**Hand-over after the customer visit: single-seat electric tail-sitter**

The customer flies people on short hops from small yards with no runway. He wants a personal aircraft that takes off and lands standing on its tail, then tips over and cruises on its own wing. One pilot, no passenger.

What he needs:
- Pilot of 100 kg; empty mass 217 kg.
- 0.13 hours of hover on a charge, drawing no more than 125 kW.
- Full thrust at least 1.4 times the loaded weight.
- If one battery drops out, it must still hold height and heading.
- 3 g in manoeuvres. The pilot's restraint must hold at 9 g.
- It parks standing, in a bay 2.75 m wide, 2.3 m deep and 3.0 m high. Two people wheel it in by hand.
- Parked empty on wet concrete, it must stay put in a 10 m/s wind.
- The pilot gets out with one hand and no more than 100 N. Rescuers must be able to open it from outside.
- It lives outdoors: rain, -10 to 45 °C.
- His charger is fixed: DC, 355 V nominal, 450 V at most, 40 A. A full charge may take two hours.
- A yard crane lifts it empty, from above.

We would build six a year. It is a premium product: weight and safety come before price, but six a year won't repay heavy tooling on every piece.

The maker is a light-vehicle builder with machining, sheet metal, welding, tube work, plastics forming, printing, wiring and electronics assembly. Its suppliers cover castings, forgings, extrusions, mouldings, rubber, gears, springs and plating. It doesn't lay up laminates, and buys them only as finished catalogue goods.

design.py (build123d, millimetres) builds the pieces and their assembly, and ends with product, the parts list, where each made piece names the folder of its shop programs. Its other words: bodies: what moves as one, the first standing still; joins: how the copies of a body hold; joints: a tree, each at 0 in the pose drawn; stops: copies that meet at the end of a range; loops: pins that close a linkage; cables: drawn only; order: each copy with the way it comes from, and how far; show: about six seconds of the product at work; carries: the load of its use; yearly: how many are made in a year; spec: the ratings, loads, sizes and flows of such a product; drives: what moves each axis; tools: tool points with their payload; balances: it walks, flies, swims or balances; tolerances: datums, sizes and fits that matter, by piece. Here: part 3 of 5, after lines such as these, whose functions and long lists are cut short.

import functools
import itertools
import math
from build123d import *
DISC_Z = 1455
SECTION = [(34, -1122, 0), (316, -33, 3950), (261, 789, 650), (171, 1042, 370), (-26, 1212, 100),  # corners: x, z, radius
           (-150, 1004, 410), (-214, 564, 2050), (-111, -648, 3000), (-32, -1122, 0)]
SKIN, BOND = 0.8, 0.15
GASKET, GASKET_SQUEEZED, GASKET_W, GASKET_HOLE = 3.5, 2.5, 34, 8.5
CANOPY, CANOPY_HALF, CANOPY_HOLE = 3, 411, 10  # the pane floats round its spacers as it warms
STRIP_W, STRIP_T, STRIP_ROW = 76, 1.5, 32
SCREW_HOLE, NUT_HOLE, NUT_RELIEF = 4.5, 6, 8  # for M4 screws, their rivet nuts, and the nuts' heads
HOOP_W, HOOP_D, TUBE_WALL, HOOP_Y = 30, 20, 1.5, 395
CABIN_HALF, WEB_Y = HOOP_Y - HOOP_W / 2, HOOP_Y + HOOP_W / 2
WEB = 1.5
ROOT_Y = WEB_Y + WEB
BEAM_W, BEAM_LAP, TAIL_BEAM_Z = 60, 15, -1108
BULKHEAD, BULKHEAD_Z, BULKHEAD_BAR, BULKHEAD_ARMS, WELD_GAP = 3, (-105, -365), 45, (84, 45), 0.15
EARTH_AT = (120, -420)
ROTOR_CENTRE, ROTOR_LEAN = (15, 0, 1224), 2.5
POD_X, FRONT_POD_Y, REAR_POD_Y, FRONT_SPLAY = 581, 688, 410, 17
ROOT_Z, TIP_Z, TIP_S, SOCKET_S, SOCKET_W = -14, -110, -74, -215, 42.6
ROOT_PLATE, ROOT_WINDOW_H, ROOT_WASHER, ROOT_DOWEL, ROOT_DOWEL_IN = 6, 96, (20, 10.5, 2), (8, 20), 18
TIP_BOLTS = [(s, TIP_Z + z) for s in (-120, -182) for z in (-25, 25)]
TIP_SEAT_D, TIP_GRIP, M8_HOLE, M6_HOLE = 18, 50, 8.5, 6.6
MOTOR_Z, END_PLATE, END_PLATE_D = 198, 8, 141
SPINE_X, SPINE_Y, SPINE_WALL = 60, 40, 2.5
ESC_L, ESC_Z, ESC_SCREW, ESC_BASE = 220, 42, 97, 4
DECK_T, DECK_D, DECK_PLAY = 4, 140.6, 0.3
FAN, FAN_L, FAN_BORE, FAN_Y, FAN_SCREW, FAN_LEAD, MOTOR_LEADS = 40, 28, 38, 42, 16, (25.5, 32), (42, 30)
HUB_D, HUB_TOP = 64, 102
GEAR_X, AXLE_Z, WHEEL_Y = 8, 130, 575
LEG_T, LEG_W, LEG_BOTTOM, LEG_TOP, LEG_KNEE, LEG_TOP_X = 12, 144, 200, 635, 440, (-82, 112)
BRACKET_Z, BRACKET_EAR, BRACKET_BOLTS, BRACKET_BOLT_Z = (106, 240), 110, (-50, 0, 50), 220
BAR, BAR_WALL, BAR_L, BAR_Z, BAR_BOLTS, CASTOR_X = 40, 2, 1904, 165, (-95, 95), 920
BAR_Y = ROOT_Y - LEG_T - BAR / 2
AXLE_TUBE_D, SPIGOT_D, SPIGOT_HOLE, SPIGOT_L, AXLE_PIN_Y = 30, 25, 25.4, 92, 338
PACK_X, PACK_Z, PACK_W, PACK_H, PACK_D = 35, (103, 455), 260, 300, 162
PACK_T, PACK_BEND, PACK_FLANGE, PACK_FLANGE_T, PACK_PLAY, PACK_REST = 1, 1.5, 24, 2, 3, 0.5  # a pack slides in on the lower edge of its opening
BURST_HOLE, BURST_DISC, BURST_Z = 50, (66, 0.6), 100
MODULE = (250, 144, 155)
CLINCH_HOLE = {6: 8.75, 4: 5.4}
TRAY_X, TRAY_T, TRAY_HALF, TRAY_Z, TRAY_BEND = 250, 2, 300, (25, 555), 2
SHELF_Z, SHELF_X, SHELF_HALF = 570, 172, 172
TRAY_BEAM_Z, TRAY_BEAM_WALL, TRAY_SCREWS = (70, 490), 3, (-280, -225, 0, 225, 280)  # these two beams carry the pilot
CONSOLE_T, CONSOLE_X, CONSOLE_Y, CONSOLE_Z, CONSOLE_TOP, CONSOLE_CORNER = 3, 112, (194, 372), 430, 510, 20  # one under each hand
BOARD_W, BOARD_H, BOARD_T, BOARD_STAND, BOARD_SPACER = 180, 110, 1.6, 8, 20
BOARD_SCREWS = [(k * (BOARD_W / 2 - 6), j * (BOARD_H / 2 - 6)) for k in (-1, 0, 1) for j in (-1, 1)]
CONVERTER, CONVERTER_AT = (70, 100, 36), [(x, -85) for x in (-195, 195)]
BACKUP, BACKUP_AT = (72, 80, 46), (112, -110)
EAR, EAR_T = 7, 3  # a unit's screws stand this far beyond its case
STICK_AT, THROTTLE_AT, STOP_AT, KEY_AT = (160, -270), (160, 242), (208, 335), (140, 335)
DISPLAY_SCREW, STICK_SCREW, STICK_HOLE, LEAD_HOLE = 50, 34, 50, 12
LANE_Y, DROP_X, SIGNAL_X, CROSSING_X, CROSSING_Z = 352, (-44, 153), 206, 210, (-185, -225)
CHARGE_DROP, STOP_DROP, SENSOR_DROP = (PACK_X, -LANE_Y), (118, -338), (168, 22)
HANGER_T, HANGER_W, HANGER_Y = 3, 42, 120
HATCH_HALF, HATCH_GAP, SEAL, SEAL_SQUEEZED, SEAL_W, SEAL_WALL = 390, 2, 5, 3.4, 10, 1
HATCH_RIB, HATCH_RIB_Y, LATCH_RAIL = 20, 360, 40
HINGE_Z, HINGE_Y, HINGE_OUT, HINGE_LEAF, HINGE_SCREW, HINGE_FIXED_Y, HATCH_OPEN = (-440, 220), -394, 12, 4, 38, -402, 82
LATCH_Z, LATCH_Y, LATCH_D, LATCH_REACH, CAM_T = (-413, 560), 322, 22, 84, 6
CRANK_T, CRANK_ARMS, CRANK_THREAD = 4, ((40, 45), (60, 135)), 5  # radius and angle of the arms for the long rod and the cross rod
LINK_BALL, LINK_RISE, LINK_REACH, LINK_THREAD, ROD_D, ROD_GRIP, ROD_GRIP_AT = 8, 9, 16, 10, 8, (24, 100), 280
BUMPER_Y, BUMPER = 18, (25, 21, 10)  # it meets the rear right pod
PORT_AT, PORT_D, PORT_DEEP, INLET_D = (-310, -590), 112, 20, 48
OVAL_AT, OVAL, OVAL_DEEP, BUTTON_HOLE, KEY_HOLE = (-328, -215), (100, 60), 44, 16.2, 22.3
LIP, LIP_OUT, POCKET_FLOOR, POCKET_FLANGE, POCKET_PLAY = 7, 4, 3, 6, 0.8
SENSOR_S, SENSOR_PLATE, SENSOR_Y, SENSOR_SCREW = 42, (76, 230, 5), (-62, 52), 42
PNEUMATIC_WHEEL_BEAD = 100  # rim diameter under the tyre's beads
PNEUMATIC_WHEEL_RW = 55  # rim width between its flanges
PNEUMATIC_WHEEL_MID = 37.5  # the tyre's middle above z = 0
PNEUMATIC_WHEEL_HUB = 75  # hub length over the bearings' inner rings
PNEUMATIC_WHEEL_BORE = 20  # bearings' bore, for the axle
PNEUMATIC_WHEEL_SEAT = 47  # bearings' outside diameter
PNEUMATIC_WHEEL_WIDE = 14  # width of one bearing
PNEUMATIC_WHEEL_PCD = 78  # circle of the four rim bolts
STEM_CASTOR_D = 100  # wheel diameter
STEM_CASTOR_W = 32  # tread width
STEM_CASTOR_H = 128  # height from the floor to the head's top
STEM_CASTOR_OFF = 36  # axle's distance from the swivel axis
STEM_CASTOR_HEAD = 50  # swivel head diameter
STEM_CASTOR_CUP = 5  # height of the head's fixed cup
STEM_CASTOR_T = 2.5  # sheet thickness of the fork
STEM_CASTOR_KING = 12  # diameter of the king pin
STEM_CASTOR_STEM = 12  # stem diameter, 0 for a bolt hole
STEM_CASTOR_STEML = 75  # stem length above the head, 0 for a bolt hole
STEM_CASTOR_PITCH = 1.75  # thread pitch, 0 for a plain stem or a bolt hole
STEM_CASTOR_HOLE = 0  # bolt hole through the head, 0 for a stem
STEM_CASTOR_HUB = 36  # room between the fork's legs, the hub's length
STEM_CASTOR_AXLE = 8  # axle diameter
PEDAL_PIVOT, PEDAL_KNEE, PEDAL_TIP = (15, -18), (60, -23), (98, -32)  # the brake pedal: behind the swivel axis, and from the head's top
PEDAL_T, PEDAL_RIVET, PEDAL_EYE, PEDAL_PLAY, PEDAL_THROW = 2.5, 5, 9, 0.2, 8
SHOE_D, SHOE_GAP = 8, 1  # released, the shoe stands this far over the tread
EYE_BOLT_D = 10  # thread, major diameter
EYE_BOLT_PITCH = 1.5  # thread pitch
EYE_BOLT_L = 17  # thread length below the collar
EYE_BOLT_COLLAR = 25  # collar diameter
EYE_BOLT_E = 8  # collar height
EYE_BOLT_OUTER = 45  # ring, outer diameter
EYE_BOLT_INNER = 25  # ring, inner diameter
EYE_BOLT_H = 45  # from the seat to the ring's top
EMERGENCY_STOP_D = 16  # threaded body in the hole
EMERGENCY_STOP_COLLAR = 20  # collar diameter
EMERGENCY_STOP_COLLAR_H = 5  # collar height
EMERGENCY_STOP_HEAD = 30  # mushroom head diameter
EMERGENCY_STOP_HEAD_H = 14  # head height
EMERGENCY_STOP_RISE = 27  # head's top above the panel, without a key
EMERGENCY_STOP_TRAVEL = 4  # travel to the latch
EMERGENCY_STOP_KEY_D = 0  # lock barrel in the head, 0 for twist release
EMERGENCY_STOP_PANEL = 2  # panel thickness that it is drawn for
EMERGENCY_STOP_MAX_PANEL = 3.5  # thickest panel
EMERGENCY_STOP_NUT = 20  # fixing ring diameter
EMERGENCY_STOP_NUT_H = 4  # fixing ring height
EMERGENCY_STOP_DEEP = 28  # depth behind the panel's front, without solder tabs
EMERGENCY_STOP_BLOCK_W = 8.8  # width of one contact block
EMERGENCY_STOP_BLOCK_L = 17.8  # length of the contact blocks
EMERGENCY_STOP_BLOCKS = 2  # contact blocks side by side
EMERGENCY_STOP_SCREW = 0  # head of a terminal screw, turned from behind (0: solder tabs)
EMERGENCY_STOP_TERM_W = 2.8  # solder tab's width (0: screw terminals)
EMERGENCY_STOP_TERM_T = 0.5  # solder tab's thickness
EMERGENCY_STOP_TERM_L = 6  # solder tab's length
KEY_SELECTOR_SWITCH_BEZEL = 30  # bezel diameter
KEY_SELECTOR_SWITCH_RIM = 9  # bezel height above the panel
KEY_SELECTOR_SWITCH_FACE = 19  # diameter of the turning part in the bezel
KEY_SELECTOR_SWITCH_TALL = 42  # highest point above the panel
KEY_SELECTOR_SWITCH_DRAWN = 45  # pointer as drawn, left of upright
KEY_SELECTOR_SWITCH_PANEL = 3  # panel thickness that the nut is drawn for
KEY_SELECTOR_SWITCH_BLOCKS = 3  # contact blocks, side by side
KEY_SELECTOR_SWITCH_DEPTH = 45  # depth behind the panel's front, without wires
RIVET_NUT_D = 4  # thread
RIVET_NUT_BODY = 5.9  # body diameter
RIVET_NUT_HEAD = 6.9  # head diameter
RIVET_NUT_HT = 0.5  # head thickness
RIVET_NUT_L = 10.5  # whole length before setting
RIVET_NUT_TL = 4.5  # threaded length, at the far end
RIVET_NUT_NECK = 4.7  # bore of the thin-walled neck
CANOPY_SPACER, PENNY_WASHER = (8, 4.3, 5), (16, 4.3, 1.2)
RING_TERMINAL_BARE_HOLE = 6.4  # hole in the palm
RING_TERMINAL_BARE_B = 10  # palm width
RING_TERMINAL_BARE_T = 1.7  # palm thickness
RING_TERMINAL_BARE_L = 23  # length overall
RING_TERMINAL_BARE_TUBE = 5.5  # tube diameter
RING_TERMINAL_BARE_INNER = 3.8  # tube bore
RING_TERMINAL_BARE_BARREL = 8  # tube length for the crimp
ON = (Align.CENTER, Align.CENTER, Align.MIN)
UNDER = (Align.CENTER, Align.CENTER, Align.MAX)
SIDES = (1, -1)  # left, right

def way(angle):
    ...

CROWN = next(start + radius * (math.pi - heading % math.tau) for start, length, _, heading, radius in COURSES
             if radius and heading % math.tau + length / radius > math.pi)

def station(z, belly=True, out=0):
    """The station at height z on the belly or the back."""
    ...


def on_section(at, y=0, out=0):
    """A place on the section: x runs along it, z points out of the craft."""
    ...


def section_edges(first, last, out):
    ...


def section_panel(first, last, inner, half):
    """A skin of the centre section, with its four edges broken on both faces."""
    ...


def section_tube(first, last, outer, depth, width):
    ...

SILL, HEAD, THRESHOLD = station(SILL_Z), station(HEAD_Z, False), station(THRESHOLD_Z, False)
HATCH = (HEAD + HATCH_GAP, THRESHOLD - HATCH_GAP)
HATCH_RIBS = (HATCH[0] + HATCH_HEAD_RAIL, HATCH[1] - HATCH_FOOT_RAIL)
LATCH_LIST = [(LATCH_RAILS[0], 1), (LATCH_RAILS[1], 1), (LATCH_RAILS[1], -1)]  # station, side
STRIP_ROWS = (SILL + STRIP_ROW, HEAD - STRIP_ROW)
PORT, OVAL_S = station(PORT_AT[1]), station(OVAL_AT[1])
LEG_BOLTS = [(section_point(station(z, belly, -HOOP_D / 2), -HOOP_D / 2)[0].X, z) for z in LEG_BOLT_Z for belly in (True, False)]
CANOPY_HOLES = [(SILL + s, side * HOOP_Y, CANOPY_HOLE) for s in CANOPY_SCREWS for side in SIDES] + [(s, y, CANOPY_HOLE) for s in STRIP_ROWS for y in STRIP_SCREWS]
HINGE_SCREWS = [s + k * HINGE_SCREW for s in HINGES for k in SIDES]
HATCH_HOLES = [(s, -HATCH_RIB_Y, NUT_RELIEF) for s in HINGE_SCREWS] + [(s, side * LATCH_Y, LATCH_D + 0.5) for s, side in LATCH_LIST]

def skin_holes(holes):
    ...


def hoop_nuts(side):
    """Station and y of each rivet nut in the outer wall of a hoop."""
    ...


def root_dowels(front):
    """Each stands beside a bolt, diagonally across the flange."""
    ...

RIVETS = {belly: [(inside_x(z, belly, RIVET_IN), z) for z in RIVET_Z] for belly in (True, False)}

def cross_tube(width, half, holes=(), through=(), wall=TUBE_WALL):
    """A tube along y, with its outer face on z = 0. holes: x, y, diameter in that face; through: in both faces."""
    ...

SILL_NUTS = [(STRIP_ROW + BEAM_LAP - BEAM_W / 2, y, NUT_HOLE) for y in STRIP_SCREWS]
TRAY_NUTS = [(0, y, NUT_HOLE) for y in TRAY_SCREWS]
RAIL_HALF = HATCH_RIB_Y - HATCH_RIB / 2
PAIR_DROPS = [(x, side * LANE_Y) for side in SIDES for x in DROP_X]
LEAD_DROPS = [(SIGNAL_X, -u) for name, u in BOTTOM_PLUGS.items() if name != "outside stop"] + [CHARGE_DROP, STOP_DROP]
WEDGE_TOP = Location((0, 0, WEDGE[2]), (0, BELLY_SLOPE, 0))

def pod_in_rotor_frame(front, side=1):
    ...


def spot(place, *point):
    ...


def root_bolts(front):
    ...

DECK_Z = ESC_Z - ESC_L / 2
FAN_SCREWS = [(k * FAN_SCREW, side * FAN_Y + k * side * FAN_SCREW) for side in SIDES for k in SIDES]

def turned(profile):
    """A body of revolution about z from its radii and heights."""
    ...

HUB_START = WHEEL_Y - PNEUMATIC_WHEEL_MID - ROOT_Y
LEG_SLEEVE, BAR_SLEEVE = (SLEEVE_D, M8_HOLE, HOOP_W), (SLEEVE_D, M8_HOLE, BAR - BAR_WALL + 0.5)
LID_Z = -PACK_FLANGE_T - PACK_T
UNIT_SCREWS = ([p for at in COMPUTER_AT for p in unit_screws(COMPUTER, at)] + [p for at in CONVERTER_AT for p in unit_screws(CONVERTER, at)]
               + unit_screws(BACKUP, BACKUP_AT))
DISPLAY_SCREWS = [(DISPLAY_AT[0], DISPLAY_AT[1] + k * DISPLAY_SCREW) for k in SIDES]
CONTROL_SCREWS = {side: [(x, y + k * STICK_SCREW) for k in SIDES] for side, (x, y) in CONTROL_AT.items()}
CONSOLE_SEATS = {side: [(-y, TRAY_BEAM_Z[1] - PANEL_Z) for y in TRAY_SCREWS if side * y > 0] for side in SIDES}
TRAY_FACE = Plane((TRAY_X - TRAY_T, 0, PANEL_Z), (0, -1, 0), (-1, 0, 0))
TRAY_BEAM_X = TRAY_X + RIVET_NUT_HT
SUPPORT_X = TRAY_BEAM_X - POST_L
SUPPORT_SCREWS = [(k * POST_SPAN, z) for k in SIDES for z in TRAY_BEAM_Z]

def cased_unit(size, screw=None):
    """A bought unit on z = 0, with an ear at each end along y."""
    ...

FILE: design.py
def make_converter():
    with BuildPart() as unit:
        add(cased_unit(CONVERTER))
        with Locations((0, 0, CONVERTER[2])):
            with GridLocations(8, 0, 7, 1):
                Box(4, CONVERTER[1], 16, mode=Mode.SUBTRACT)  # cooling ribs
    return unit.part


def make_backup_battery():
    return cased_unit(BACKUP)


def make_lidar():
    with BuildPart() as unit:
        add(cased_unit((52, 66, 42), SENSOR_SCREW))
        with Locations(*[Location((-26, y, 23), (0, -90, 0)) for y in (-16, 16)]):
            Cylinder(13, 8, align=ON)  # both lenses look at the ground
    return unit.part


def make_belly_camera():
    with BuildPart() as unit:
        add(cased_unit((70, 68, 40), SENSOR_SCREW))
        with Locations((4, 0, 40)):
            Cylinder(22, 20, align=ON)
            with Locations((0, 0, 17)):
                Cylinder(16, 3, align=ON, mode=Mode.SUBTRACT)
    return unit.part


def make_display():
    with BuildPart() as display:
        add(cased_unit((30, 70, 212), DISPLAY_SCREW))  # its stand
        with Locations(Location((-10, 0, 230), (0, 30, 0))):
            Box(24, 180, 116)
            with Locations((-12, 0, 0)):
                Box(2, 156, 92, mode=Mode.SUBTRACT)
    return display.part


STICK_PIVOT, STICK_BALL = 8, 15


def control_foot():
    """The flange and the sunk body that stick and throttle share."""
    with BuildPart() as foot:
        with BuildSketch():
            RectangleRounded(60, 2 * STICK_SCREW + 14, 8)
            with GridLocations(0, 2 * STICK_SCREW, 1, 2):
                Circle(SCREW_HOLE / 2, mode=Mode.SUBTRACT)
        extrude(amount=EAR_T)
        Cylinder(STICK_HOLE / 2, 36, align=UNDER)
    return foot.part


THROTTLE_PIVOT, THROTTLE_BARREL = 12, (14, 16)  # radius, width


def make_throttle_base():
    with BuildPart() as base:
        add(control_foot())
        Box(44, 32, THROTTLE_PIVOT + 8, align=ON)
        with Locations(Location((0, 0, THROTTLE_PIVOT), (90, 0, 0))):
            Cylinder(THROTTLE_BARREL[0] + 0.05, THROTTLE_BARREL[1] + 0.2, mode=Mode.SUBTRACT)
    return base.part


def make_throttle_lever():
    """Upright it holds the height; forward climbs, and back sinks."""
    with BuildPart() as lever:
        with Locations(Location((0, 0, THROTTLE_PIVOT), (90, 0, 0))):
            Cylinder(*THROTTLE_BARREL)
        with Locations((0, 0, THROTTLE_PIVOT)):
            Cylinder(5, 78, align=ON)
        with Locations(Location((0, 0, 90), (90, 0, 0))):
            Cylinder(14, 70)
            with Locations((0, 7, 35), (0, -7, 35)):
                Cylinder(4, 3, align=ON)  # thumb switches for arming and transition
    return lever.part


def make_stick_base():
    with BuildPart() as base:
        add(control_foot())
        Cylinder(22, STICK_PIVOT + 6, align=ON)
        with Locations((0, 0, STICK_PIVOT)):
            Sphere(STICK_BALL + 0.1, mode=Mode.SUBTRACT)
    return base.part


def make_stick_grip():
    with BuildPart() as grip:
        with Locations((0, 0, STICK_PIVOT)):
            Sphere(STICK_BALL)
            Cylinder(6, 40, align=ON)
        with BuildSketch(Plane.XZ):
            with Locations((0, 92)):
                SlotOverall(104, 32, rotation=90)
            split(bisect_by=Plane.YZ)
        revolve(axis=Axis.Z)
    return grip.part


def make_antenna():
    with BuildPart() as antenna:
        Cylinder(25, 16, align=ON)
        fillet(antenna.edges().sort_by(Axis.Z)[-1], 8)
    return antenna.part


def make_charge_inlet():
    with BuildPart() as inlet:
        Cylinder(PORT_D / 2 - LIP - 8, PORT_DEEP + 1, align=ON)  # under its weather cap
        fillet(inlet.edges().sort_by(Axis.Z)[-1], 5)
        Cylinder(INLET_D / 2, 36, align=UNDER)
    return inlet.part


# ---------------------------------------------------------------- hatch

HATCH_OUT = SEAL_SQUEEZED + SKIN
RIB_OUT = SEAL_SQUEEZED - BOND
CAM_Z = RIB_OUT - HATCH_RIB - 8
CRANK_Z = CAM_Z - CAM_T - CRANK_T


def make_hatch_skin():
    holes = skin_holes(HATCH_HOLES)
    with BuildPart() as skin:
        add(section_panel(*HATCH, SEAL_SQUEEZED, HATCH_HALF))
        add(holes, mode=Mode.SUBTRACT)
    return skin.part


SEAL_Y = HATCH_HALF - SEAL_W / 2


def seal_profile():
    """A hollow D that stands on its taped back."""
    with BuildSketch() as profile:
        Circle(SEAL)
        Rectangle(SEAL_W, SEAL, align=(Align.CENTER, Align.MIN), mode=Mode.INTERSECT)
        offset(amount=-SEAL_WALL, mode=Mode.SUBTRACT)
    return profile.sketch


def make_hatch_seal():
    profile, edges = seal_profile(), section_edges(*HATCH, 0)
    with BuildPart() as seal:
        with BuildSketch(Plane(on_section(HATCH[0]) * Location(Plane.YZ))):
            add(profile)
        sweep(path=Plane.XZ * Wire(edges))
    return seal.part


def make_sill_seal():
    """Its ends are coped to the side seals."""
    profile = seal_profile()
    with BuildPart() as seal:
        with BuildSketch(Plane.XZ):
            with Locations((SEAL_W / 2, 0)):
                add(profile)
        extrude(amount=SEAL_Y, both=True)
        with BuildSketch(Plane.YZ):
            with GridLocations(2 * SEAL_Y, 0, 2, 1):
                Circle(SEAL)
        extrude(amount=SEAL_W, mode=Mode.SUBTRACT)
    return seal.part


def make_latch_rib():
    return section_tube(*HATCH_RIBS, RIB_OUT, HATCH_RIB, HATCH_RIB)


def make_hinge_rib():
    with BuildPart() as part:
        add(make_latch_rib())
        with Locations(*[on_section(s) for s in HINGE_SCREWS]):
            Cylinder(NUT_HOLE / 2, HATCH_RIB / 2, mode=Mode.SUBTRACT)
    return part.part


def make_hatch_rail():
    return cross_tube(HATCH_RIB, RAIL_HALF)


LATCH_RAIL_HOLES = [(0, side * LATCH_Y, LATCH_D + 0.5) for side in SIDES]


def make_latch_rail():
    return cross_tube(LATCH_RAIL, RAIL_HALF, through=LATCH_RAIL_HOLES)


def make_hinge_fixed():
    """The pin runs along x, and the hatch lies toward -y."""
    with BuildPart() as leaf:
        with Locations((0, 7.5, RIVET_NUT_HT)):
            Box(100, 17, HINGE_LEAF, align=ON)
        with Locations(*[(x, 3, HINGE_OUT) for x in (-17.6, 17.6)]):
            Box(14.8, 8, HINGE_OUT - RIVET_NUT_HT, align=UNDER)
            with Locations(Location((0, -3, 0), (0, 90, 0))):
                Cylinder(7, 14.8)
        with Locations(Location((0, 0, HINGE_OUT), (0, 90, 0))):
            Cylinder(3, 50)
        with Locations(*[(k * HINGE_SCREW, HINGE_Y - HINGE_FIXED_Y, 0) for k in SIDES]):
            Cylinder(SCREW_HOLE / 2, 3 * HINGE_LEAF, mode=Mode.SUBTRACT)
    return leaf.part


def make_hinge_moving():
    with BuildPart() as leaf:
        with Locations((0, -27, HATCH_OUT)):
            Box(100, 34, HINGE_LEAF, align=ON)
        with Locations((0, -9, HINGE_OUT - 2)):
            Box(20, 18, 8)
        with Locations(Location((0, 0, HINGE_OUT), (0, 90, 0))):
            Cylinder(6.8, 20)
            Cylinder(3.03, 20, mode=Mode.SUBTRACT)
        with Locations(*[(k * HINGE_SCREW, HINGE_Y + HATCH_RIB_Y, 0) for k in SIDES]):
            Cylinder(SCREW_HOLE / 2, 5 * HINGE_LEAF, mode=Mode.SUBTRACT)
    return leaf.part


def make_latch_housing():
    with BuildPart() as housing:
        with Locations((0, 0, HATCH_OUT)):
            Cylinder(17, 5, align=ON)
            Cylinder(LATCH_D / 2, HATCH_OUT - CAM_Z - 0.2, align=UNDER)
        with BuildSketch(Plane.XY.offset(HATCH_OUT + 5)):
            Circle(16)
            Circle(11, mode=Mode.SUBTRACT)
            Polygon((4, -4), (4, 20), (-20, 20), (-20, -4), align=None, mode=Mode.SUBTRACT)  # the handle's quarter turn
        extrude(amount=4)
        Cylinder(5.05, 100, mode=Mode.SUBTRACT)
    return housing.part


def make_latch_handle():
    with BuildPart() as handle:
        with Locations((0, 0, HATCH_OUT + 5.1)):
            Cylinder(10, 14, align=ON)
            Box(8, 16, 6, align=(Align.CENTER, Align.MIN, Align.MIN))
            Cylinder(5, HATCH_OUT + 5.1 - CAM_Z, align=UNDER)
            with Locations((0, 35, 13)):
                Box(16, 90, 8)
        with Locations((0, 0, CAM_Z)):
            Box(7, 7, CAM_T + CRANK_T, align=UNDER)  # square for the cam and the crank
        with Locations((0, 0, CRANK_Z)):
            Cylinder(2, 12, align=ON, mode=Mode.SUBTRACT)  # M4
    return handle.part


def make_latch_cam():
    """Its roller reaches behind the hoop, and tapers to draw the hatch in. Arm, pin and roller are drawn as one."""
    axis, edge, pin = CAM_Z - CAM_T / 2, CABIN_HALF - LATCH_Y, 2
    r = -HOOP_D - axis
    roller = turned([(0, edge - 4), (pin, edge - 4), (pin, edge - 2), (r, edge - 2), (r, edge), (r - 0.5, LATCH_REACH - 14), (r - 3.5, LATCH_REACH), (0, LATCH_REACH)])
    with BuildPart() as cam:
        with Locations((0, 11, CAM_Z)):
            Box(18, edge + 8, CAM_T, align=(Align.CENTER, Align.MAX, Align.MAX))
        add(Location((0, 0, axis), (90, 0, 0)) * roller)
        Box(7.1, 7.1, 200, mode=Mode.SUBTRACT)
    return cam.part


CRANK_PINS = [way(math.radians(angle)) * radius for radius, angle in CRANK_ARMS]

def make_latch_crank():
    """Rods tie the three cranks together, so that the grip inside, or any handle outside, works all the latches."""
    with BuildPart() as crank:
        with BuildSketch():
            Circle(12)
            for pin in CRANK_PINS:
                SlotCenterPoint(pin / 2, pin, 16)
            Rectangle(7.2, 7.2, mode=Mode.SUBTRACT)
            with Locations(*CRANK_PINS):
                Circle(CRANK_THREAD / 2, mode=Mode.SUBTRACT)  # M5
        extrude(amount=CRANK_T)
    return crank.part


def make_ball_stud():
    with BuildPart() as stud:
        with BuildSketch():
            RegularPolygon(3.5, 6, major_radius=False)
        extrude(amount=2.5)
        Cylinder(CRANK_THREAD / 2, CRANK_T, align=UNDER)
        Cylinder(1.8, LINK_RISE, align=ON)
        with Locations((0, 0, LINK_RISE)):
            Sphere(LINK_BALL / 2)
    return stud.part


def make_ball_socket():
    """Its shank runs along z, and it is open toward +x."""
    with BuildPart() as socket:
        with Locations(Location((-1.5, 0, 0), (0, 90, 0))):
            Cylinder(6.5, 8)
        with Locations((0, 0, LINK_BALL / 2 + 1)):
            Cylinder(CRANK_THREAD / 2, LINK_REACH + LINK_THREAD - LINK_BALL / 2 - 1, align=ON)
        with Locations((0, 0, LINK_REACH)):
            Cylinder(ROD_D / 2, 6, align=UNDER)
        Sphere(LINK_BALL / 2 + 0.05, mode=Mode.SUBTRACT)
    return socket.part


CRANK_PLACES = [on_section(s, side * LATCH_Y, CRANK_Z) for s, side in LATCH_LIST]
STUD_PLACES = [CRANK_PLACES[latch] * Location(CRANK_PINS[arm], (180, 0, 0)) for arm, latch in ((0, 1), (0, 0), (1, 1), (1, 2))]  # two for each rod
BALLS = [spot(place, 0, 0, LINK_RISE) for place in STUD_PLACES]
ROD_L = [(BALLS[k + 1] - BALLS[k]).length - 2 * LINK_REACH for k in (0, 2)]


def latch_rod(length):
    with BuildPart() as rod:
        Cylinder(ROD_D / 2, length, align=ON)
        with Locations((0, 0, 0), Location((0, 0, length), (180, 0, 0))):
            Cylinder(CRANK_THREAD / 2, LINK_THREAD + 3, align=ON, mode=Mode.SUBTRACT)  # M5
    return rod.part


def make_long_rod():
    return latch_rod(ROD_L[0])


def make_cross_rod():
    return latch_rod(ROD_L[1])


def make_bumper():
    with BuildPart() as bumper:
        Cone(BUMPER[1] / 2, BUMPER[0] / 2, BUMPER[2], align=UNDER)
    return bumper.part


def make_hatch_switch():
    with BuildPart() as switch:
        Box(30, 16, 10, align=UNDER)
    return switch.part


# ---------------------------------------------------------------- fasteners

def screw(d, length, head, height, key, domed):
    with BuildPart() as part:
        Cylinder(head / 2, height, align=ON)
        if domed:
            chamfer(part.edges().sort_by(Axis.Z)[-1], 0.3 * head * 0.95, 0.75 * height, reference=part.faces().sort_by(Axis.Z)[-1])
        Cylinder(d / 2, length, align=UNDER)
        with BuildSketch(Plane.XY.offset(height)):
            RegularPolygon(key / 2, 6, major_radius=False)
        extrude(amount=-0.55 * height, mode=Mode.SUBTRACT)
    return part.part


def cap_screw(d, length):
    return screw(d, length, *{3: (5.5, 3, 2.5), 4: (7, 4, 3), 6: (10, 6, 5), 8: (13, 8, 6), 10: (16, 10, 8)}[d], False)


def button_screw(d, length):
    return screw(d, length, *{4: (7.6, 2.2, 2.5), 6: (10.5, 3.3, 4), 8: (14, 4.4, 5)}[d], True)


def nut(d, flats, height, collar=0):
    with BuildPart() as part:
        with BuildSketch():
            RegularPolygon(flats / 2, 6, major_radius=False)
        extrude(amount=height)
        edge = 0.062 * flats
        add(turned([(0, 0), (flats / 2, 0), (flats * 0.58, edge), (flats * 0.58, height - edge), (flats / 2, height), (0, height)]), mode=Mode.INTERSECT)
        if collar:
            with Locations((0, 0, height)):
                Cone(0.47 * flats, 0.4 * flats, collar, align=ON)
        Cylinder(d / 2, 3 * (height + collar), mode=Mode.SUBTRACT)
    return part.part


def lock_nut(d):
    return nut(d, *{4: (7, 3.2, 1.8), 6: (10, 5.2, 1.8), 8: (13, 6.8, 2.4), 12: (18, 10.8, 3.6), 16: (24, 14.8, 4.8)}[d])


def dowel(d, length):
    return turned([(0, 0), (0.4 * d, 0), (d / 2, 0.1 * d), (d / 2, length - 0.1 * d), (0.4 * d, length), (0, length)])


def clinch_nut(d):
    shank, body, height = CLINCH_HOLE[d] / 2 - 0.025, *{6: (5.5, 4), 4: (3.95, 2)}[d]
    return turned([(d / 2, -0.9), (shank, -0.9), (shank, 0), (body, 0), (body, height), (d / 2, height)])


# ---------------------------------------------------------------- catalogue units

def make_pneumatic_wheel_rim():
    with BuildPart() as rim:
        with Locations((0, 0, PNEUMATIC_WHEEL_MID)):
            Cylinder(PNEUMATIC_WHEEL_BEAD / 2, PNEUMATIC_WHEEL_RW + 5)
        with Locations((0, 0, PNEUMATIC_WHEEL_MID + PNEUMATIC_WHEEL_RW / 2 + 1.25), (0, 0, PNEUMATIC_WHEEL_MID - PNEUMATIC_WHEEL_RW / 2 - 1.25)):
            Cylinder(PNEUMATIC_WHEEL_BEAD / 2 + 11, 2.5)  # flanges
        with Locations((0, 0, PNEUMATIC_WHEEL_MID)):
            Cylinder(PNEUMATIC_WHEEL_BEAD / 2 - 2.5, PNEUMATIC_WHEEL_RW + 5, mode=Mode.SUBTRACT)
            Cylinder(PNEUMATIC_WHEEL_BEAD / 2 - 2, 4)  # the two halves meet here
            Cylinder(PNEUMATIC_WHEEL_SEAT / 2 + 2.5, PNEUMATIC_WHEEL_HUB - 2)
            with PolarLocations(PNEUMATIC_WHEEL_PCD / 2, 4, 45):
                Cylinder(4, 24)  # M8 bolts and nuts
            Cylinder(PNEUMATIC_WHEEL_SEAT / 2 - 2, PNEUMATIC_WHEEL_HUB, mode=Mode.SUBTRACT)
        with BuildSketch(Plane.XY.offset(PNEUMATIC_WHEEL_MID - 8)):
            with PolarLocations(PNEUMATIC_WHEEL_PCD / 2, 4, 45):
                RegularPolygon(7.5, 6)
        extrude(amount=16)
        with Locations((0, 0, 1 + PNEUMATIC_WHEEL_WIDE / 2), (0, 0, PNEUMATIC_WHEEL_HUB - 1 - PNEUMATIC_WHEEL_WIDE / 2)):
            Cylinder(PNEUMATIC_WHEEL_SEAT / 2, PNEUMATIC_WHEEL_WIDE, mode=Mode.SUBTRACT)  # bearing seats
        with Locations(Location((PNEUMATIC_WHEEL_BEAD / 2, 0, PNEUMATIC_WHEEL_MID + 9), (0, 90, 0))):
            Cylinder(4.5, 12, mode=Mode.SUBTRACT)  # valve hole
    return rim.part


def make_pneumatic_wheel_bearings():
    with BuildPart() as bearings:
        with Locations((0, 0, PNEUMATIC_WHEEL_HUB / 2)):
            Cylinder(PNEUMATIC_WHEEL_BORE / 2 + 2.5, PNEUMATIC_WHEEL_HUB)  # inner rings and the spacer tube between them
        with Locations((0, 0, 1 + PNEUMATIC_WHEEL_WIDE / 2), (0, 0, PNEUMATIC_WHEEL_HUB - 1 - PNEUMATIC_WHEEL_WIDE / 2)):
            Cylinder(PNEUMATIC_WHEEL_SEAT / 2, PNEUMATIC_WHEEL_WIDE)
        with Locations((0, 0, PNEUMATIC_WHEEL_HUB / 2)):
            Cylinder(PNEUMATIC_WHEEL_BORE / 2, PNEUMATIC_WHEEL_HUB, mode=Mode.SUBTRACT)
    return bearings.part


def make_stem_castor_head():
    down = (Align.CENTER, Align.CENTER, Align.MAX)
    with BuildPart() as head:
        Cylinder(STEM_CASTOR_HEAD / 2, STEM_CASTOR_CUP, align=down)
        fillet(head.edges().sort_by(Axis.Z)[-1], STEM_CASTOR_CUP * 0.5)
        Cylinder(STEM_CASTOR_KING / 2, STEM_CASTOR_CUP + STEM_CASTOR_T + 2.4, align=down)
        with Locations((0, 0, -STEM_CASTOR_CUP - STEM_CASTOR_T - 0.4)):
            Cylinder(STEM_CASTOR_KING / 2 + 2.5, 2, align=down)  # the king pin's riveted end, under the fork
        if STEM_CASTOR_HOLE:
            Cylinder(STEM_CASTOR_HOLE / 2, 3 * STEM_CASTOR_H, mode=Mode.SUBTRACT)
        else:
            Cylinder(STEM_CASTOR_STEM / 2, STEM_CASTOR_STEML, align=(Align.CENTER, Align.CENTER, Align.MIN))
            chamfer(head.edges().sort_by(Axis.Z)[-1], 1)
            if not STEM_CASTOR_PITCH:  # groove of the spring ring
                with Locations((0, 0, STEM_CASTOR_STEML * 0.7)):
                    Torus(STEM_CASTOR_STEM / 2 + 0.4, 1, mode=Mode.SUBTRACT)
    return head.part


def make_stem_castor_fork():
    top = -STEM_CASTOR_CUP - 0.2
    axle = STEM_CASTOR_D / 2 - STEM_CASTOR_H
    with BuildPart() as fork:
        with BuildSketch(Plane.XY.offset(top)):
            Circle(STEM_CASTOR_HEAD / 2)
            Rectangle(STEM_CASTOR_HEAD * 0.7, STEM_CASTOR_HUB + 2 * STEM_CASTOR_T)
        extrude(amount=-STEM_CASTOR_T)
        for s in (-1, 1):  # the legs trail back to the axle
            with BuildSketch(Plane.XZ.offset(s * (STEM_CASTOR_HUB + STEM_CASTOR_T) / 2)):
                with Locations((0, top - STEM_CASTOR_T / 2)):
                    Rectangle(STEM_CASTOR_HEAD * 0.7, STEM_CASTOR_T)
                with Locations((STEM_CASTOR_OFF, axle)):
                    Circle(STEM_CASTOR_AXLE * 1.3)
                make_hull()
            extrude(amount=STEM_CASTOR_T / 2, both=True)
        with BuildSketch(Plane.XZ):
            with Locations(PEDAL_PIVOT):
                Circle(PEDAL_RIVET / 2)  # the pedal's rivet
        extrude(amount=STEM_CASTOR_HUB / 2 + STEM_CASTOR_T + 1, both=True)
        with Locations(Location((STEM_CASTOR_OFF, 0, axle), (90, 0, 0))):
            Cylinder(STEM_CASTOR_AXLE / 2, STEM_CASTOR_HUB + 2 * STEM_CASTOR_T)
            Cylinder(STEM_CASTOR_AXLE * 0.85, STEM_CASTOR_HUB + 2 * STEM_CASTOR_T + STEM_CASTOR_AXLE * 0.8)  # axle heads
            Cylinder(STEM_CASTOR_AXLE * 0.85, STEM_CASTOR_HUB, mode=Mode.SUBTRACT)
            Cylinder(STEM_CASTOR_AXLE / 2, STEM_CASTOR_HUB)
        Cylinder(STEM_CASTOR_KING / 2 + 0.1, 2 * (STEM_CASTOR_CUP + STEM_CASTOR_T + 0.2), mode=Mode.SUBTRACT)
    return fork.part


def make_stem_castor_pedal():
    """Drawn released. Trodden down, it presses its shoe into the tread and locks the swivel."""
    # The toggle that keeps it up or down, and its catch in the swivel's toothed race, are the castor's inside
    with BuildPart() as pedal:
        with BuildSketch(Plane.XZ):
            with BuildLine() as lever:
                FilletPolyline(PEDAL_PIVOT, PEDAL_KNEE, PEDAL_TIP, radius=STEM_CASTOR_D / 2)
            SlotArc(lever.wire(), PEDAL_T)
            with Locations((STEM_CASTOR_OFF, STEM_CASTOR_D - STEM_CASTOR_H + SHOE_GAP + SHOE_D / 2)):
                Circle(SHOE_D / 2)
            with Locations(PEDAL_PIVOT):
                Circle(PEDAL_EYE / 2)
                Circle((PEDAL_RIVET + PEDAL_PLAY) / 2, mode=Mode.SUBTRACT)
        extrude(amount=STEM_CASTOR_HUB / 2 - PEDAL_PLAY, both=True)
    return pedal.part


def make_stem_castor_wheel():
    with BuildPart() as wheel:
        with Locations(Location((STEM_CASTOR_OFF, 0, STEM_CASTOR_D / 2 - STEM_CASTOR_H), (90, 0, 0))):
            Cylinder(STEM_CASTOR_D / 2, STEM_CASTOR_W)
            fillet(wheel.edges().filter_by(GeomType.CIRCLE), STEM_CASTOR_W * 0.2)
            Cylinder(STEM_CASTOR_D * 0.37, STEM_CASTOR_W, mode=Mode.SUBTRACT)
            Cylinder(STEM_CASTOR_D * 0.37, STEM_CASTOR_W * 0.5)  # the wheel's web, set in from the tread
            Cylinder(STEM_CASTOR_AXLE * 1.15, STEM_CASTOR_HUB - 0.4)
            Cylinder(STEM_CASTOR_AXLE / 2 + 0.1, STEM_CASTOR_HUB, mode=Mode.SUBTRACT)
    return wheel.part


def make_eye_bolt_bolt():
    wire = (EYE_BOLT_OUTER - EYE_BOLT_INNER) / 2
    middle = EYE_BOLT_H - EYE_BOLT_OUTER / 2
    with BuildPart() as bolt:
        Cylinder(EYE_BOLT_D / 2, EYE_BOLT_L, align=(Align.CENTER, Align.CENTER, Align.MAX))
        chamfer(bolt.faces().sort_by(Axis.Z)[0].edges(), EYE_BOLT_PITCH * 0.6)
        # the collar rises as a cone into the ring
        Cylinder(EYE_BOLT_COLLAR / 2, 0.45 * EYE_BOLT_E, align=(Align.CENTER, Align.CENTER, Align.MIN))
        with Locations((0, 0, 0.45 * EYE_BOLT_E)):
            Cone(0.49 * EYE_BOLT_COLLAR, 0.28 * wire, 0.55 * EYE_BOLT_E, align=(Align.CENTER, Align.CENTER, Align.MIN))
        with Locations(Location((0, 0, middle), (90, 0, 0))):
            Torus(EYE_BOLT_OUTER / 2 - wire / 2, wire / 2)
    return bolt.part


def make_emergency_stop_body():
    with BuildPart() as body:
        Cylinder(EMERGENCY_STOP_COLLAR / 2, EMERGENCY_STOP_COLLAR_H, align=(Align.CENTER, Align.CENTER, Align.MIN))
        fillet(body.edges().group_by(Axis.Z)[-1], 1.2)
        Cylinder(EMERGENCY_STOP_D / 2, EMERGENCY_STOP_MAX_PANEL + EMERGENCY_STOP_NUT_H + 2, rotation=(180, 0, 0), align=(Align.CENTER, Align.CENTER, Align.MIN))
        with Locations((0, 0, EMERGENCY_STOP_COLLAR_H)):
            Cylinder(0.41 * EMERGENCY_STOP_D + 0.15, 2 * EMERGENCY_STOP_TRAVEL + 2, mode=Mode.SUBTRACT)  # the head's stem slides here
    return body.part


def make_emergency_stop_head():
    with BuildPart() as head:
        with Locations((0, 0, EMERGENCY_STOP_RISE - EMERGENCY_STOP_HEAD_H / 2)):
            Cylinder(EMERGENCY_STOP_HEAD / 2, EMERGENCY_STOP_HEAD_H)
        fillet(head.edges().group_by(Axis.Z)[-1], 0.5 * EMERGENCY_STOP_HEAD_H)
        fillet(head.edges().group_by(Axis.Z)[0], 1.5)
        with Locations((0, 0, EMERGENCY_STOP_COLLAR_H - 0.8)):
            Cylinder(0.41 * EMERGENCY_STOP_D, EMERGENCY_STOP_RISE - EMERGENCY_STOP_COLLAR_H - 2, align=(Align.CENTER, Align.CENTER, Align.MIN))
        if EMERGENCY_STOP_KEY_D:
            with Locations((0, 0, EMERGENCY_STOP_RISE - 1)):
                Cylinder(EMERGENCY_STOP_KEY_D / 2, 5, align=(Align.CENTER, Align.CENTER, Align.MIN))
            with Locations((0, 0, EMERGENCY_STOP_RISE + 4)):
                Box(2, 0.55 * EMERGENCY_STOP_KEY_D, 6, mode=Mode.SUBTRACT)  # keyway
        else:
            with BuildSketch(Plane.XY.offset(EMERGENCY_STOP_RISE)):  # arrows that show the way to turn
                for a in (0, 120, 240):
                    SlotArc(CenterArc((0, 0), 0.19 * EMERGENCY_STOP_HEAD, a, 60), 0.035 * EMERGENCY_STOP_HEAD)
                    with Locations(Location((0.19 * EMERGENCY_STOP_HEAD * math.cos(math.radians(a)), 0.19 * EMERGENCY_STOP_HEAD * math.sin(math.radians(a)), 0), (0, 0, a + 30))):
                        RegularPolygon(0.07 * EMERGENCY_STOP_HEAD, 3)
            extrude(amount=-0.7, mode=Mode.SUBTRACT)
    return head.part


def make_emergency_stop_nut():
    with BuildPart() as nut:
        with Locations((0, 0, -EMERGENCY_STOP_PANEL - EMERGENCY_STOP_NUT_H / 2)):
            Cylinder(EMERGENCY_STOP_NUT / 2, EMERGENCY_STOP_NUT_H)
            with PolarLocations(EMERGENCY_STOP_NUT / 2, 12):
                Cylinder(0.05 * EMERGENCY_STOP_NUT, EMERGENCY_STOP_NUT_H, mode=Mode.SUBTRACT)
            Cylinder(EMERGENCY_STOP_D / 2, EMERGENCY_STOP_NUT_H, mode=Mode.SUBTRACT)
    return nut.part


def make_emergency_stop_contacts():
    top = -EMERGENCY_STOP_MAX_PANEL - EMERGENCY_STOP_NUT_H - 2
    with BuildPart() as contacts:
        with Locations((0, 0, top - 3)):
            Box(EMERGENCY_STOP_COLLAR, EMERGENCY_STOP_COLLAR, 6)  # coupling on the body's end
        fillet(contacts.edges().filter_by(Axis.Z), 2)
        with Locations((0, 0, (top - 6 - EMERGENCY_STOP_DEEP) / 2)):
            with GridLocations(EMERGENCY_STOP_BLOCK_W, 0, EMERGENCY_STOP_BLOCKS, 1):
                Box(EMERGENCY_STOP_BLOCK_W - 0.3, EMERGENCY_STOP_BLOCK_L, EMERGENCY_STOP_DEEP + top - 6)
        if EMERGENCY_STOP_SCREW:
            with GridLocations(EMERGENCY_STOP_BLOCK_W, EMERGENCY_STOP_BLOCK_L, EMERGENCY_STOP_BLOCKS, 2):
                with Locations((0, 0, 8 - EMERGENCY_STOP_DEEP)):
                    Box(4.5, 12, 4.5, mode=Mode.SUBTRACT)  # the wire goes in at the block's end
            with GridLocations(EMERGENCY_STOP_BLOCK_W, EMERGENCY_STOP_BLOCK_L - 10, EMERGENCY_STOP_BLOCKS, 2):
                with Locations((0, 0, -EMERGENCY_STOP_DEEP)):
                    Cylinder(EMERGENCY_STOP_SCREW / 2 + 0.5, 6, mode=Mode.SUBTRACT)
                with Locations((0, 0, 2.2 - EMERGENCY_STOP_DEEP)):
                    Cylinder(EMERGENCY_STOP_SCREW / 2, 2.4)  # terminal screw, sunk
                with Locations((0, 0, 1 - EMERGENCY_STOP_DEEP)):
                    Box(EMERGENCY_STOP_SCREW, 1, 1.6, mode=Mode.SUBTRACT)
        else:
            with Locations((0, 0, -EMERGENCY_STOP_DEEP - EMERGENCY_STOP_TERM_L / 2)):
                with GridLocations(EMERGENCY_STOP_BLOCK_W, EMERGENCY_STOP_BLOCK_L - 1.6 * EMERGENCY_STOP_TERM_W, EMERGENCY_STOP_BLOCKS, 2):
                    Box(EMERGENCY_STOP_TERM_W, EMERGENCY_STOP_TERM_T, EMERGENCY_STOP_TERM_L)
    return contacts.part


def make_key_selector_switch_head():
    with BuildPart() as head:
        with Locations((0, 0, KEY_SELECTOR_SWITCH_RIM / 2)):
            Cylinder(KEY_SELECTOR_SWITCH_BEZEL / 2, KEY_SELECTOR_SWITCH_RIM)
        chamfer(head.edges().group_by(Axis.Z)[-1], 1.5)
        with Locations((0, 0, -8)):
            Cylinder(11, 16)  # M22 barrel through the panel
        with Locations((0, 11.5, -0.4 * KEY_SELECTOR_SWITCH_PANEL)):
            Box(3, 2.4, 0.8 * KEY_SELECTOR_SWITCH_PANEL)  # lug that sits in the hole's notch
        with Locations((0, 0, KEY_SELECTOR_SWITCH_RIM / 2 + 1)):
            Cylinder(KEY_SELECTOR_SWITCH_FACE / 2 + 0.15, KEY_SELECTOR_SWITCH_RIM - 2, mode=Mode.SUBTRACT)  # pocket for the turning part
        with Locations((0, 0, -9)):
            Cylinder(8, 14, mode=Mode.SUBTRACT)
        with BuildSketch(Plane.XY.offset(-14)):
            Circle(12)
            Circle(10.5, mode=Mode.SUBTRACT)
        extrude(amount=2, mode=Mode.SUBTRACT)  # groove for the carrier's catches
    return head.part


def make_key_selector_switch_nut():
    with BuildPart() as nut:
        with Locations((0, 0, -KEY_SELECTOR_SWITCH_PANEL - 2.5)):
            Cylinder(14.3, 5)
            Cylinder(11, 5, mode=Mode.SUBTRACT)
            with PolarLocations(14.6, 12):
                Cylinder(1.2, 5, mode=Mode.SUBTRACT)  # grips for the ring spanner
    return nut.part


def make_key_selector_switch_lock():
    with BuildPart() as lock:
        with Locations((0, 0, KEY_SELECTOR_SWITCH_RIM / 2 + 1.75)):
            Cylinder(KEY_SELECTOR_SWITCH_FACE / 2, KEY_SELECTOR_SWITCH_RIM - 0.5)
        chamfer(lock.edges().group_by(Axis.Z)[-1], 0.6)
        with Locations((0, 0, (KEY_SELECTOR_SWITCH_RIM + KEY_SELECTOR_SWITCH_TALL) / 2 - 6)):
            Box(2, 8, KEY_SELECTOR_SWITCH_TALL - KEY_SELECTOR_SWITCH_RIM - 12)  # the key's blade
        with BuildSketch(Plane.YZ):
            with Locations((0, KEY_SELECTOR_SWITCH_TALL - 10)):
                RectangleRounded(24, 20, 7)
            with Locations((0, KEY_SELECTOR_SWITCH_TALL - 5)):
                Circle(2.5, mode=Mode.SUBTRACT)  # for a key ring
        extrude(amount=1, both=True)
    return lock.part.rotate(Axis.Z, KEY_SELECTOR_SWITCH_DRAWN)


def make_key_selector_switch_contacts():
    deep = KEY_SELECTOR_SWITCH_DEPTH - 20
    with BuildPart() as block:
        with Locations((0, 0, -16)):
            Box(30, 34, 8)  # carrier, which snaps on the barrel
        with Locations((0, 0, -14)):
            Cylinder(11.05, 4, mode=Mode.SUBTRACT)
        with PolarLocations(11.55, 2):
            with Locations((0, 0, -15.5)):
                Box(3, 7, 7, mode=Mode.SUBTRACT)
                Box(1, 4, 7)  # catch
            with Locations((-0.7, 0, -13.2)):
                Box(0.5, 4, 1.5)
        with Locations((0, 0, -20 - deep / 2)):
            with GridLocations(10, 1, KEY_SELECTOR_SWITCH_BLOCKS, 1):
                Box(9.8, 40, deep)
        with Locations((0, 0, -KEY_SELECTOR_SWITCH_DEPTH)):
            with GridLocations(10, 30, KEY_SELECTOR_SWITCH_BLOCKS, 2):
                Cylinder(3.3, 8, mode=Mode.SUBTRACT)
        with Locations((0, 0, -KEY_SELECTOR_SWITCH_DEPTH + 3)):
            with GridLocations(10, 30, KEY_SELECTOR_SWITCH_BLOCKS, 2):
                Cylinder(2.9, 2)  # terminal screws
                with Locations((0, 0, -1)):
                    Box(5, 0.8, 1.2, mode=Mode.SUBTRACT)
        with Locations((0, 0, -KEY_SELECTOR_SWITCH_DEPTH + 8)):
            with GridLocations(10, 40, KEY_SELECTOR_SWITCH_BLOCKS, 2):
                Box(5, 8, 4, mode=Mode.SUBTRACT)  # wire entries
    return block.part


def make_ring_terminal_bare_lug():
    end = RING_TERMINAL_BARE_L - RING_TERMINAL_BARE_B / 2
    with BuildPart() as lug:
        with BuildSketch():
            Circle(RING_TERMINAL_BARE_B / 2)
            with Locations((RING_TERMINAL_BARE_B / 4, 0)):
                Rectangle(RING_TERMINAL_BARE_B / 2 + 0.2, RING_TERMINAL_BARE_B)
            Circle(RING_TERMINAL_BARE_HOLE / 2, mode=Mode.SUBTRACT)
        extrude(amount=RING_TERMINAL_BARE_T)
        with BuildSketch(Plane.YZ.offset(RING_TERMINAL_BARE_B / 2)):  # the flat palm opens into the tube
            with Locations((0, RING_TERMINAL_BARE_T / 2)):
                RectangleRounded(RING_TERMINAL_BARE_B, RING_TERMINAL_BARE_T, 0.2 * RING_TERMINAL_BARE_T)
        with BuildSketch(Plane.YZ.offset(end - RING_TERMINAL_BARE_BARREL)):
            with Locations((0, RING_TERMINAL_BARE_TUBE / 2)):
                RectangleRounded(RING_TERMINAL_BARE_TUBE, RING_TERMINAL_BARE_TUBE, RING_TERMINAL_BARE_TUBE / 2 - 0.02)  # as good as round
        loft()
        with BuildSketch(Plane.YZ.offset(end - RING_TERMINAL_BARE_BARREL)):
            with Locations((0, RING_TERMINAL_BARE_TUBE / 2)):
                Circle(RING_TERMINAL_BARE_TUBE / 2)
        extrude(amount=RING_TERMINAL_BARE_BARREL)
        with BuildSketch(Plane.YZ.offset(end)):
            with Locations((0, RING_TERMINAL_BARE_TUBE / 2)):
                Circle(RING_TERMINAL_BARE_INNER / 2)
        extrude(amount=-RING_TERMINAL_BARE_BARREL, mode=Mode.SUBTRACT)
        with Locations((end - RING_TERMINAL_BARE_BARREL + 1.3, 0, RING_TERMINAL_BARE_TUBE)):
            Cylinder(0.8, RING_TERMINAL_BARE_TUBE, mode=Mode.SUBTRACT)  # to see that the wire is home
    return lug.part


def make_rivet_nut():
    # Drawn before it is set, and without its knurl
    with BuildPart() as part:
        Cylinder(RIVET_NUT_HEAD / 2, RIVET_NUT_HT, align=ON)
        Cylinder(RIVET_NUT_BODY / 2, RIVET_NUT_L - RIVET_NUT_HT, align=UNDER)
        chamfer(part.faces().sort_by(Axis.Z)[0].edges(), 0.4)
        Cylinder(RIVET_NUT_D / 2, 3 * RIVET_NUT_L, mode=Mode.SUBTRACT)
        with Locations((0, 0, RIVET_NUT_HT - RIVET_NUT_L + RIVET_NUT_TL)):  # the neck that folds
            Cylinder(RIVET_NUT_NECK / 2, RIVET_NUT_L, align=ON, mode=Mode.SUBTRACT)
    return part.part


# ---------------------------------------------------------------- places

HOME, DISC, OVER = Location(), Location((0, 0, DISC_Z)), Location((0, 0, 0), (180, 0, 0))
ROTOR_FRAME = Location(ROTOR_CENTRE, (0, -ROTOR_LEAN, 0))
SET_IN = -0.15  # flat beams lie inside the curved skin


def at(x=0, y=0, z=0, turn=0):
    return Location((x, y, z), (0, 0, turn))


def within(frames, places):
    return [frame * place for frame in frames for place in places]


def upright(side, inner, thickness):
    """A flat piece that stands along the craft, from |y| = inner outward."""
    return Location((0, side * (inner + thickness / 2) + thickness / 2, 0), (90, 0, 0))


def facing(x, y, z, side):
    """A place whose z points to the left (side 1) or to the right."""
    return Location((x, y, z), (-90 * side, 0, 0))


def facing_back(x, y, z):
    return Location(Plane((x, y, z), (0, 1, 0), (-1, 0, 0)))


def on_disc(s, y=0, out=0):
    return DISC * on_section(s, y, out)


def circle_of_six(diameter, z):
    return [at(turn=30 + 60 * k) * at(diameter / 2, 0, z) for k in range(6)]


# Airframe and skins
WEBS = [DISC * upright(side, WEB_Y, WEB) for side in SIDES]
ROOT_PLATES = [DISC * upright(side, WEB_Y - ROOT_PLATE, ROOT_PLATE) for side in SIDES]
CROSS_BEAMS = [DISC * at((SECTION[0][0] + SECTION[-1][0]) / 2, 0, TAIL_BEAM_Z + HOOP_D / 2), on_disc(THRESHOLD + BEAM_W / 2 - BEAM_LAP),
               *[on_disc(station(z, True, -HOOP_D), 0, SET_IN) for z in BULKHEAD_Z]]
SILL_BEAMS = [on_disc(SILL + BEAM_W / 2 - BEAM_LAP), on_disc(HEAD - BEAM_W / 2 + BEAM_LAP) * at(turn=180)]
TRAY_BEAMS = [DISC * facing_back(TRAY_BEAM_X, 0, z) * at(turn=90) for z in TRAY_BEAM_Z]
POSTS = [DISC * facing_back(TRAY_BEAM_X, y, z) for y, z in SUPPORT_SCREWS]
HANGERS = [DISC * at(CROSSING_X) * upright(side, HANGER_Y, HANGER_T) for side in SIDES]
PAIR_BUSHES = ([DISC * at(*p, BULKHEAD_Z[0] + BULKHEAD) for p in PAIR_DROPS]
               + [DISC * facing(CROSSING_X, side * (HANGER_Y + HANGER_T), z, side) for side in SIDES for z in CROSSING_Z])
LEAD_BUSHES = [DISC * at(*p, BULKHEAD_Z[0] + BULKHEAD) for p in LEAD_DROPS] + [DISC * at(*SENSOR_DROP, BULKHEAD_Z[1] + BULKHEAD)]
EARTH = DISC * Location(Plane((EARTH_AT[0], -WEB_Y, EARTH_AT[1]), (0, 0, -1), (0, 1, 0)))
BOSSES = [on_disc(CROWN, side * HOOP_Y) for side in SIDES]
FORMERS = [DISC * Location(Plane((0, 0, 0), (0, side, 0), (side, 0, 0))) for side in SIDES]
ROOT_RIVETS = {belly: [DISC * facing(x, side * WEB_Y, z, -side) for side in SIDES for x, z in places] for belly, places in RIVETS.items()}
CANOPY_OUT = GASKET_SQUEEZED + CANOPY
SILLS = [on_disc(SILL), on_disc(HEAD) * at(turn=180)]
STRIPS = within(SILLS, [at(z=CANOPY_OUT)])
CANOPY_SPACERS = [on_disc(s, y, RIVET_NUT_HT) for s, y, _ in CANOPY_HOLES]
CANOPY_WASHERS = [on_disc(s, y, CANOPY_OUT) for s, y, _ in CANOPY_HOLES if s not in STRIP_ROWS]
CANOPY_SCREW_PLACES = [on_disc(s, y, CANOPY_OUT + (STRIP_T if s in STRIP_ROWS else PENNY_WASHER[2])) for s, y, _ in CANOPY_HOLES]
RIVET_NUTS = {  # by the tube that they are set in
    **{f"Hoop {name}-1": [on_disc(s, side * HOOP_Y + y) for s, y in hoop_nuts(side)] for name, side in (("left", 1), ("right", -1))},
    **{f"{name}-{k + 1}": [beam * at(x, y) for x, y, _ in holes] for name, beams, holes in (("Sill beam", SILL_BEAMS, SILL_NUTS), ("Tray beam", TRAY_BEAMS, TRAY_NUTS)) for k, beam in enumerate(beams)},
    "Hinge rib-1": [on_disc(s, -HATCH_RIB_Y, RIB_OUT) for s in HINGE_SCREWS],
}
TAIL = on_disc(0, 0, BOND + SKIN)
SENSORS = on_disc(SENSOR_S, 0, BOND + SKIN + 0.1)
LIDAR_WEDGE, BELLY_CAMERA = [SENSORS * at(0, -y, SENSOR_PLATE[2]) for y in SENSOR_Y[::-1]]
LIDAR = LIDAR_WEDGE * WEDGE_TOP
SENSOR_SEATS = within([BELLY_CAMERA, LIDAR], [at(0, k * SENSOR_SCREW, EAR_T) for k in SIDES])
CHARGE_POCKET, STOP_POCKET = on_disc(PORT, PORT_AT[0]), on_disc(OVAL_S, OVAL_AT[0])

# Pods and rotors. Diagonal pods are alike, and the two rotors of a pod turn against each other.
POD_LIST = [(True, 1), (True, -1), (False, 1), (False, -1)]  # front, side
POD_NAMES = ["front left", "front right", "rear left", "rear right"]
PODS = [ROTOR_FRAME * pod_in_rotor_frame(*pod) for pod in POD_LIST]
MOTORS = within(PODS, [at(z=MOTOR_Z), OVER * at(z=MOTOR_Z)])
ROTOR_NAMES = [f"{pod} {level} rotor" for pod in POD_NAMES for level in ("upper", "lower")]
HANDS = [side * (1 if front else -1) * level for front, side in POD_LIST for level in (1, -1)]
BLADE_ANGLES, PARKED = [15, 63, 20, 3, 26, 26, 45, 35], -8  # from +x
POD_ANGLES = [FRONT_SPLAY * side if front else 180 for front, side in POD_LIST]
ROTORS = [motor * at(turn=(-1) ** k * (BLADE_ANGLES[k] - POD_ANGLES[k // 2])) for k, motor in enumerate(MOTORS)]
PROPELLER_KINDS = [f"{('Upper', 'Lower')[k % 2]} propeller {'right' if hand > 0 else 'left'}" for k, hand in enumerate(HANDS)]
PROPELLERS = {kind: [rotor * at(z=HUB_TOP) for rotor, its in zip(ROTORS, PROPELLER_KINDS) if its == kind] for kind in PROPELLER_KINDS}
CONTROLLERS = within(PODS, [at(z=ESC_Z) * turn * at(y=SPINE_Y / 2) for turn in (HOME, OVER)])
CONTROLLER_SEATS = {k: within(PODS, [facing(0, k * (SPINE_Y / 2 + ESC_BASE), ESC_Z + j * ESC_SCREW, k) for j in SIDES]) for k in SIDES}
DECKS = within(PODS, [at(z=DECK_Z - DECK_T)])
FAN_SEATS = within(DECKS, [at(*p, -FAN_L) * OVER for p in FAN_SCREWS])
OUTBOARD = [side if front else -side for front, side in POD_LIST]
TIP_SEATS = {k: [pod * facing(s, k * out * TIP_GRIP / 2, z, k * out) for pod, out in zip(PODS, OUTBOARD) for s, z in TIP_BOLTS] for k in SIDES}
TIP_SLEEVES = within(PODS, [facing(s, -SPINE_Y / 2, z, 1) for s, z in TIP_BOLTS])
TIP_SHIMS = within(PODS, [facing(0, k * SPINE_Y / 2, TIP_Z, k) for k in SIDES])
ROOT_SEATS = [ROTOR_FRAME * facing(x, side * (WEB_Y - ROOT_PLATE), z, -side) for front, side in POD_LIST for x, z in root_bolts(front)]

ROOT_DOWELS = [ROTOR_FRAME * facing(x, side * (WEB_Y - ROOT_PLATE), z, side) for front, side in POD_LIST for x, z in root_dowels(front)]

# Landing gear
AXLE = at(GEAR_X, 0, AXLE_Z)
STUBS = [AXLE * facing(0, side * ROOT_Y, 0, side) for side in SIDES]
WHEELS = within(STUBS, [at(z=HUB_START)])
BARS = [at(GEAR_X, side * BAR_Y, BAR_Z, 90 - 90 * side) for side in SIDES]
BAR_ENDS = [at(GEAR_X + k * CASTOR_X, side * BAR_Y, BAR_Z) for side in SIDES for k in SIDES]
BAR_PLUGS = [Location((GEAR_X + k * BAR_L / 2, side * BAR_Y, BAR_Z), (0, 90 * k, 0)) for side in SIDES for k in SIDES]
CASTORS = within(BAR_ENDS, [at(z=STEM_CASTOR_H - BAR_Z, turn=180)])
AXLE_PINS = {k: [AXLE * Location((k * AXLE_TUBE_D / 2, side * AXLE_PIN_Y, 0), (0, 90 * k, 0)) for side in SIDES] for k in SIDES}


def bolted(holes, outer, inner):
    """The places of the heads and of the nuts of bolts through both sides."""
    return [[facing(x, side * y, z, side * k) for side in SIDES for x, z in holes] for y, k in ((outer, 1), (inner, -1))]


LEG_SEATS = [DISC * facing(x, side * (WEB_Y - TUBE_WALL - LEG_SLEEVE[2]), z, -side) for side in SIDES for x, z in LEG_BOLTS]
BRACKET_HEADS, BRACKET_NUTS = bolted([(GEAR_X + x, BRACKET_BOLT_Z) for x in BRACKET_BOLTS], ROOT_Y + LEG_T, ROOT_Y - LEG_T)
BAR_HEADS, BAR_NUTS = bolted([(GEAR_X + x, BAR_Z) for x in BAR_BOLTS], ROOT_Y, BAR_Y + BAR / 2 - BAR_WALL - BAR_SLEEVE[2])

# Packs and cockpit
PACKS = [DISC * Location(Plane((PACK_X, side * WEB_Y, z), (-side, 0, 0), (0, side, 0))) for side in SIDES for z in PACK_Z]
MODULE_Z = PACK_D - PACK_T - MODULE[2]
BOXES = within(PACKS, [Location((0, 0, LID_Z), (0, 180, 0))])
BURST_PLACES = within(PACKS, [Location((PACK_W / 2, 0, BURST_Z), (0, 90, 0))])
TRAY, SHELF, CONSOLE = DISC * Location(TRAY_FACE), DISC * at(z=SHELF_Z), DISC * at(z=CONSOLE_Z)
CONSOLE_SCREWS = CONSOLE_SEATS[1] + CONSOLE_SEATS[-1]
UNIT_SEATS = [TRAY * at(*p) for p in UNIT_SCREWS] + [SHELF * at(*p) for p in DISPLAY_SCREWS]
CONTROL_SEATS = [CONSOLE * at(*p) for side in SIDES for p in CONTROL_SCREWS[side]]
BOARD_SEATS = [TRAY * at(*p, -TRAY_T) for p in BOARD_SCREWS]
BOARD_Z = [BOARD_STAND - TRAY_T + lane * (BOARD_T + BOARD_SPACER) for lane in range(2)]
STICK, THROTTLE, KEY = [CONSOLE * at(*p) for p in (STICK_AT, THROTTLE_AT, KEY_AT)]
STOPS = [CONSOLE * at(*STOP_AT), STOP_POCKET * at(z=-OVAL_DEEP)]
STOP_NUTS = [stop * at(z=EMERGENCY_STOP_PANEL - panel) for stop, panel in zip(STOPS, (CONSOLE_T, POCKET_FLOOR))]
SUPPORT = DISC * at(SUPPORT_X)
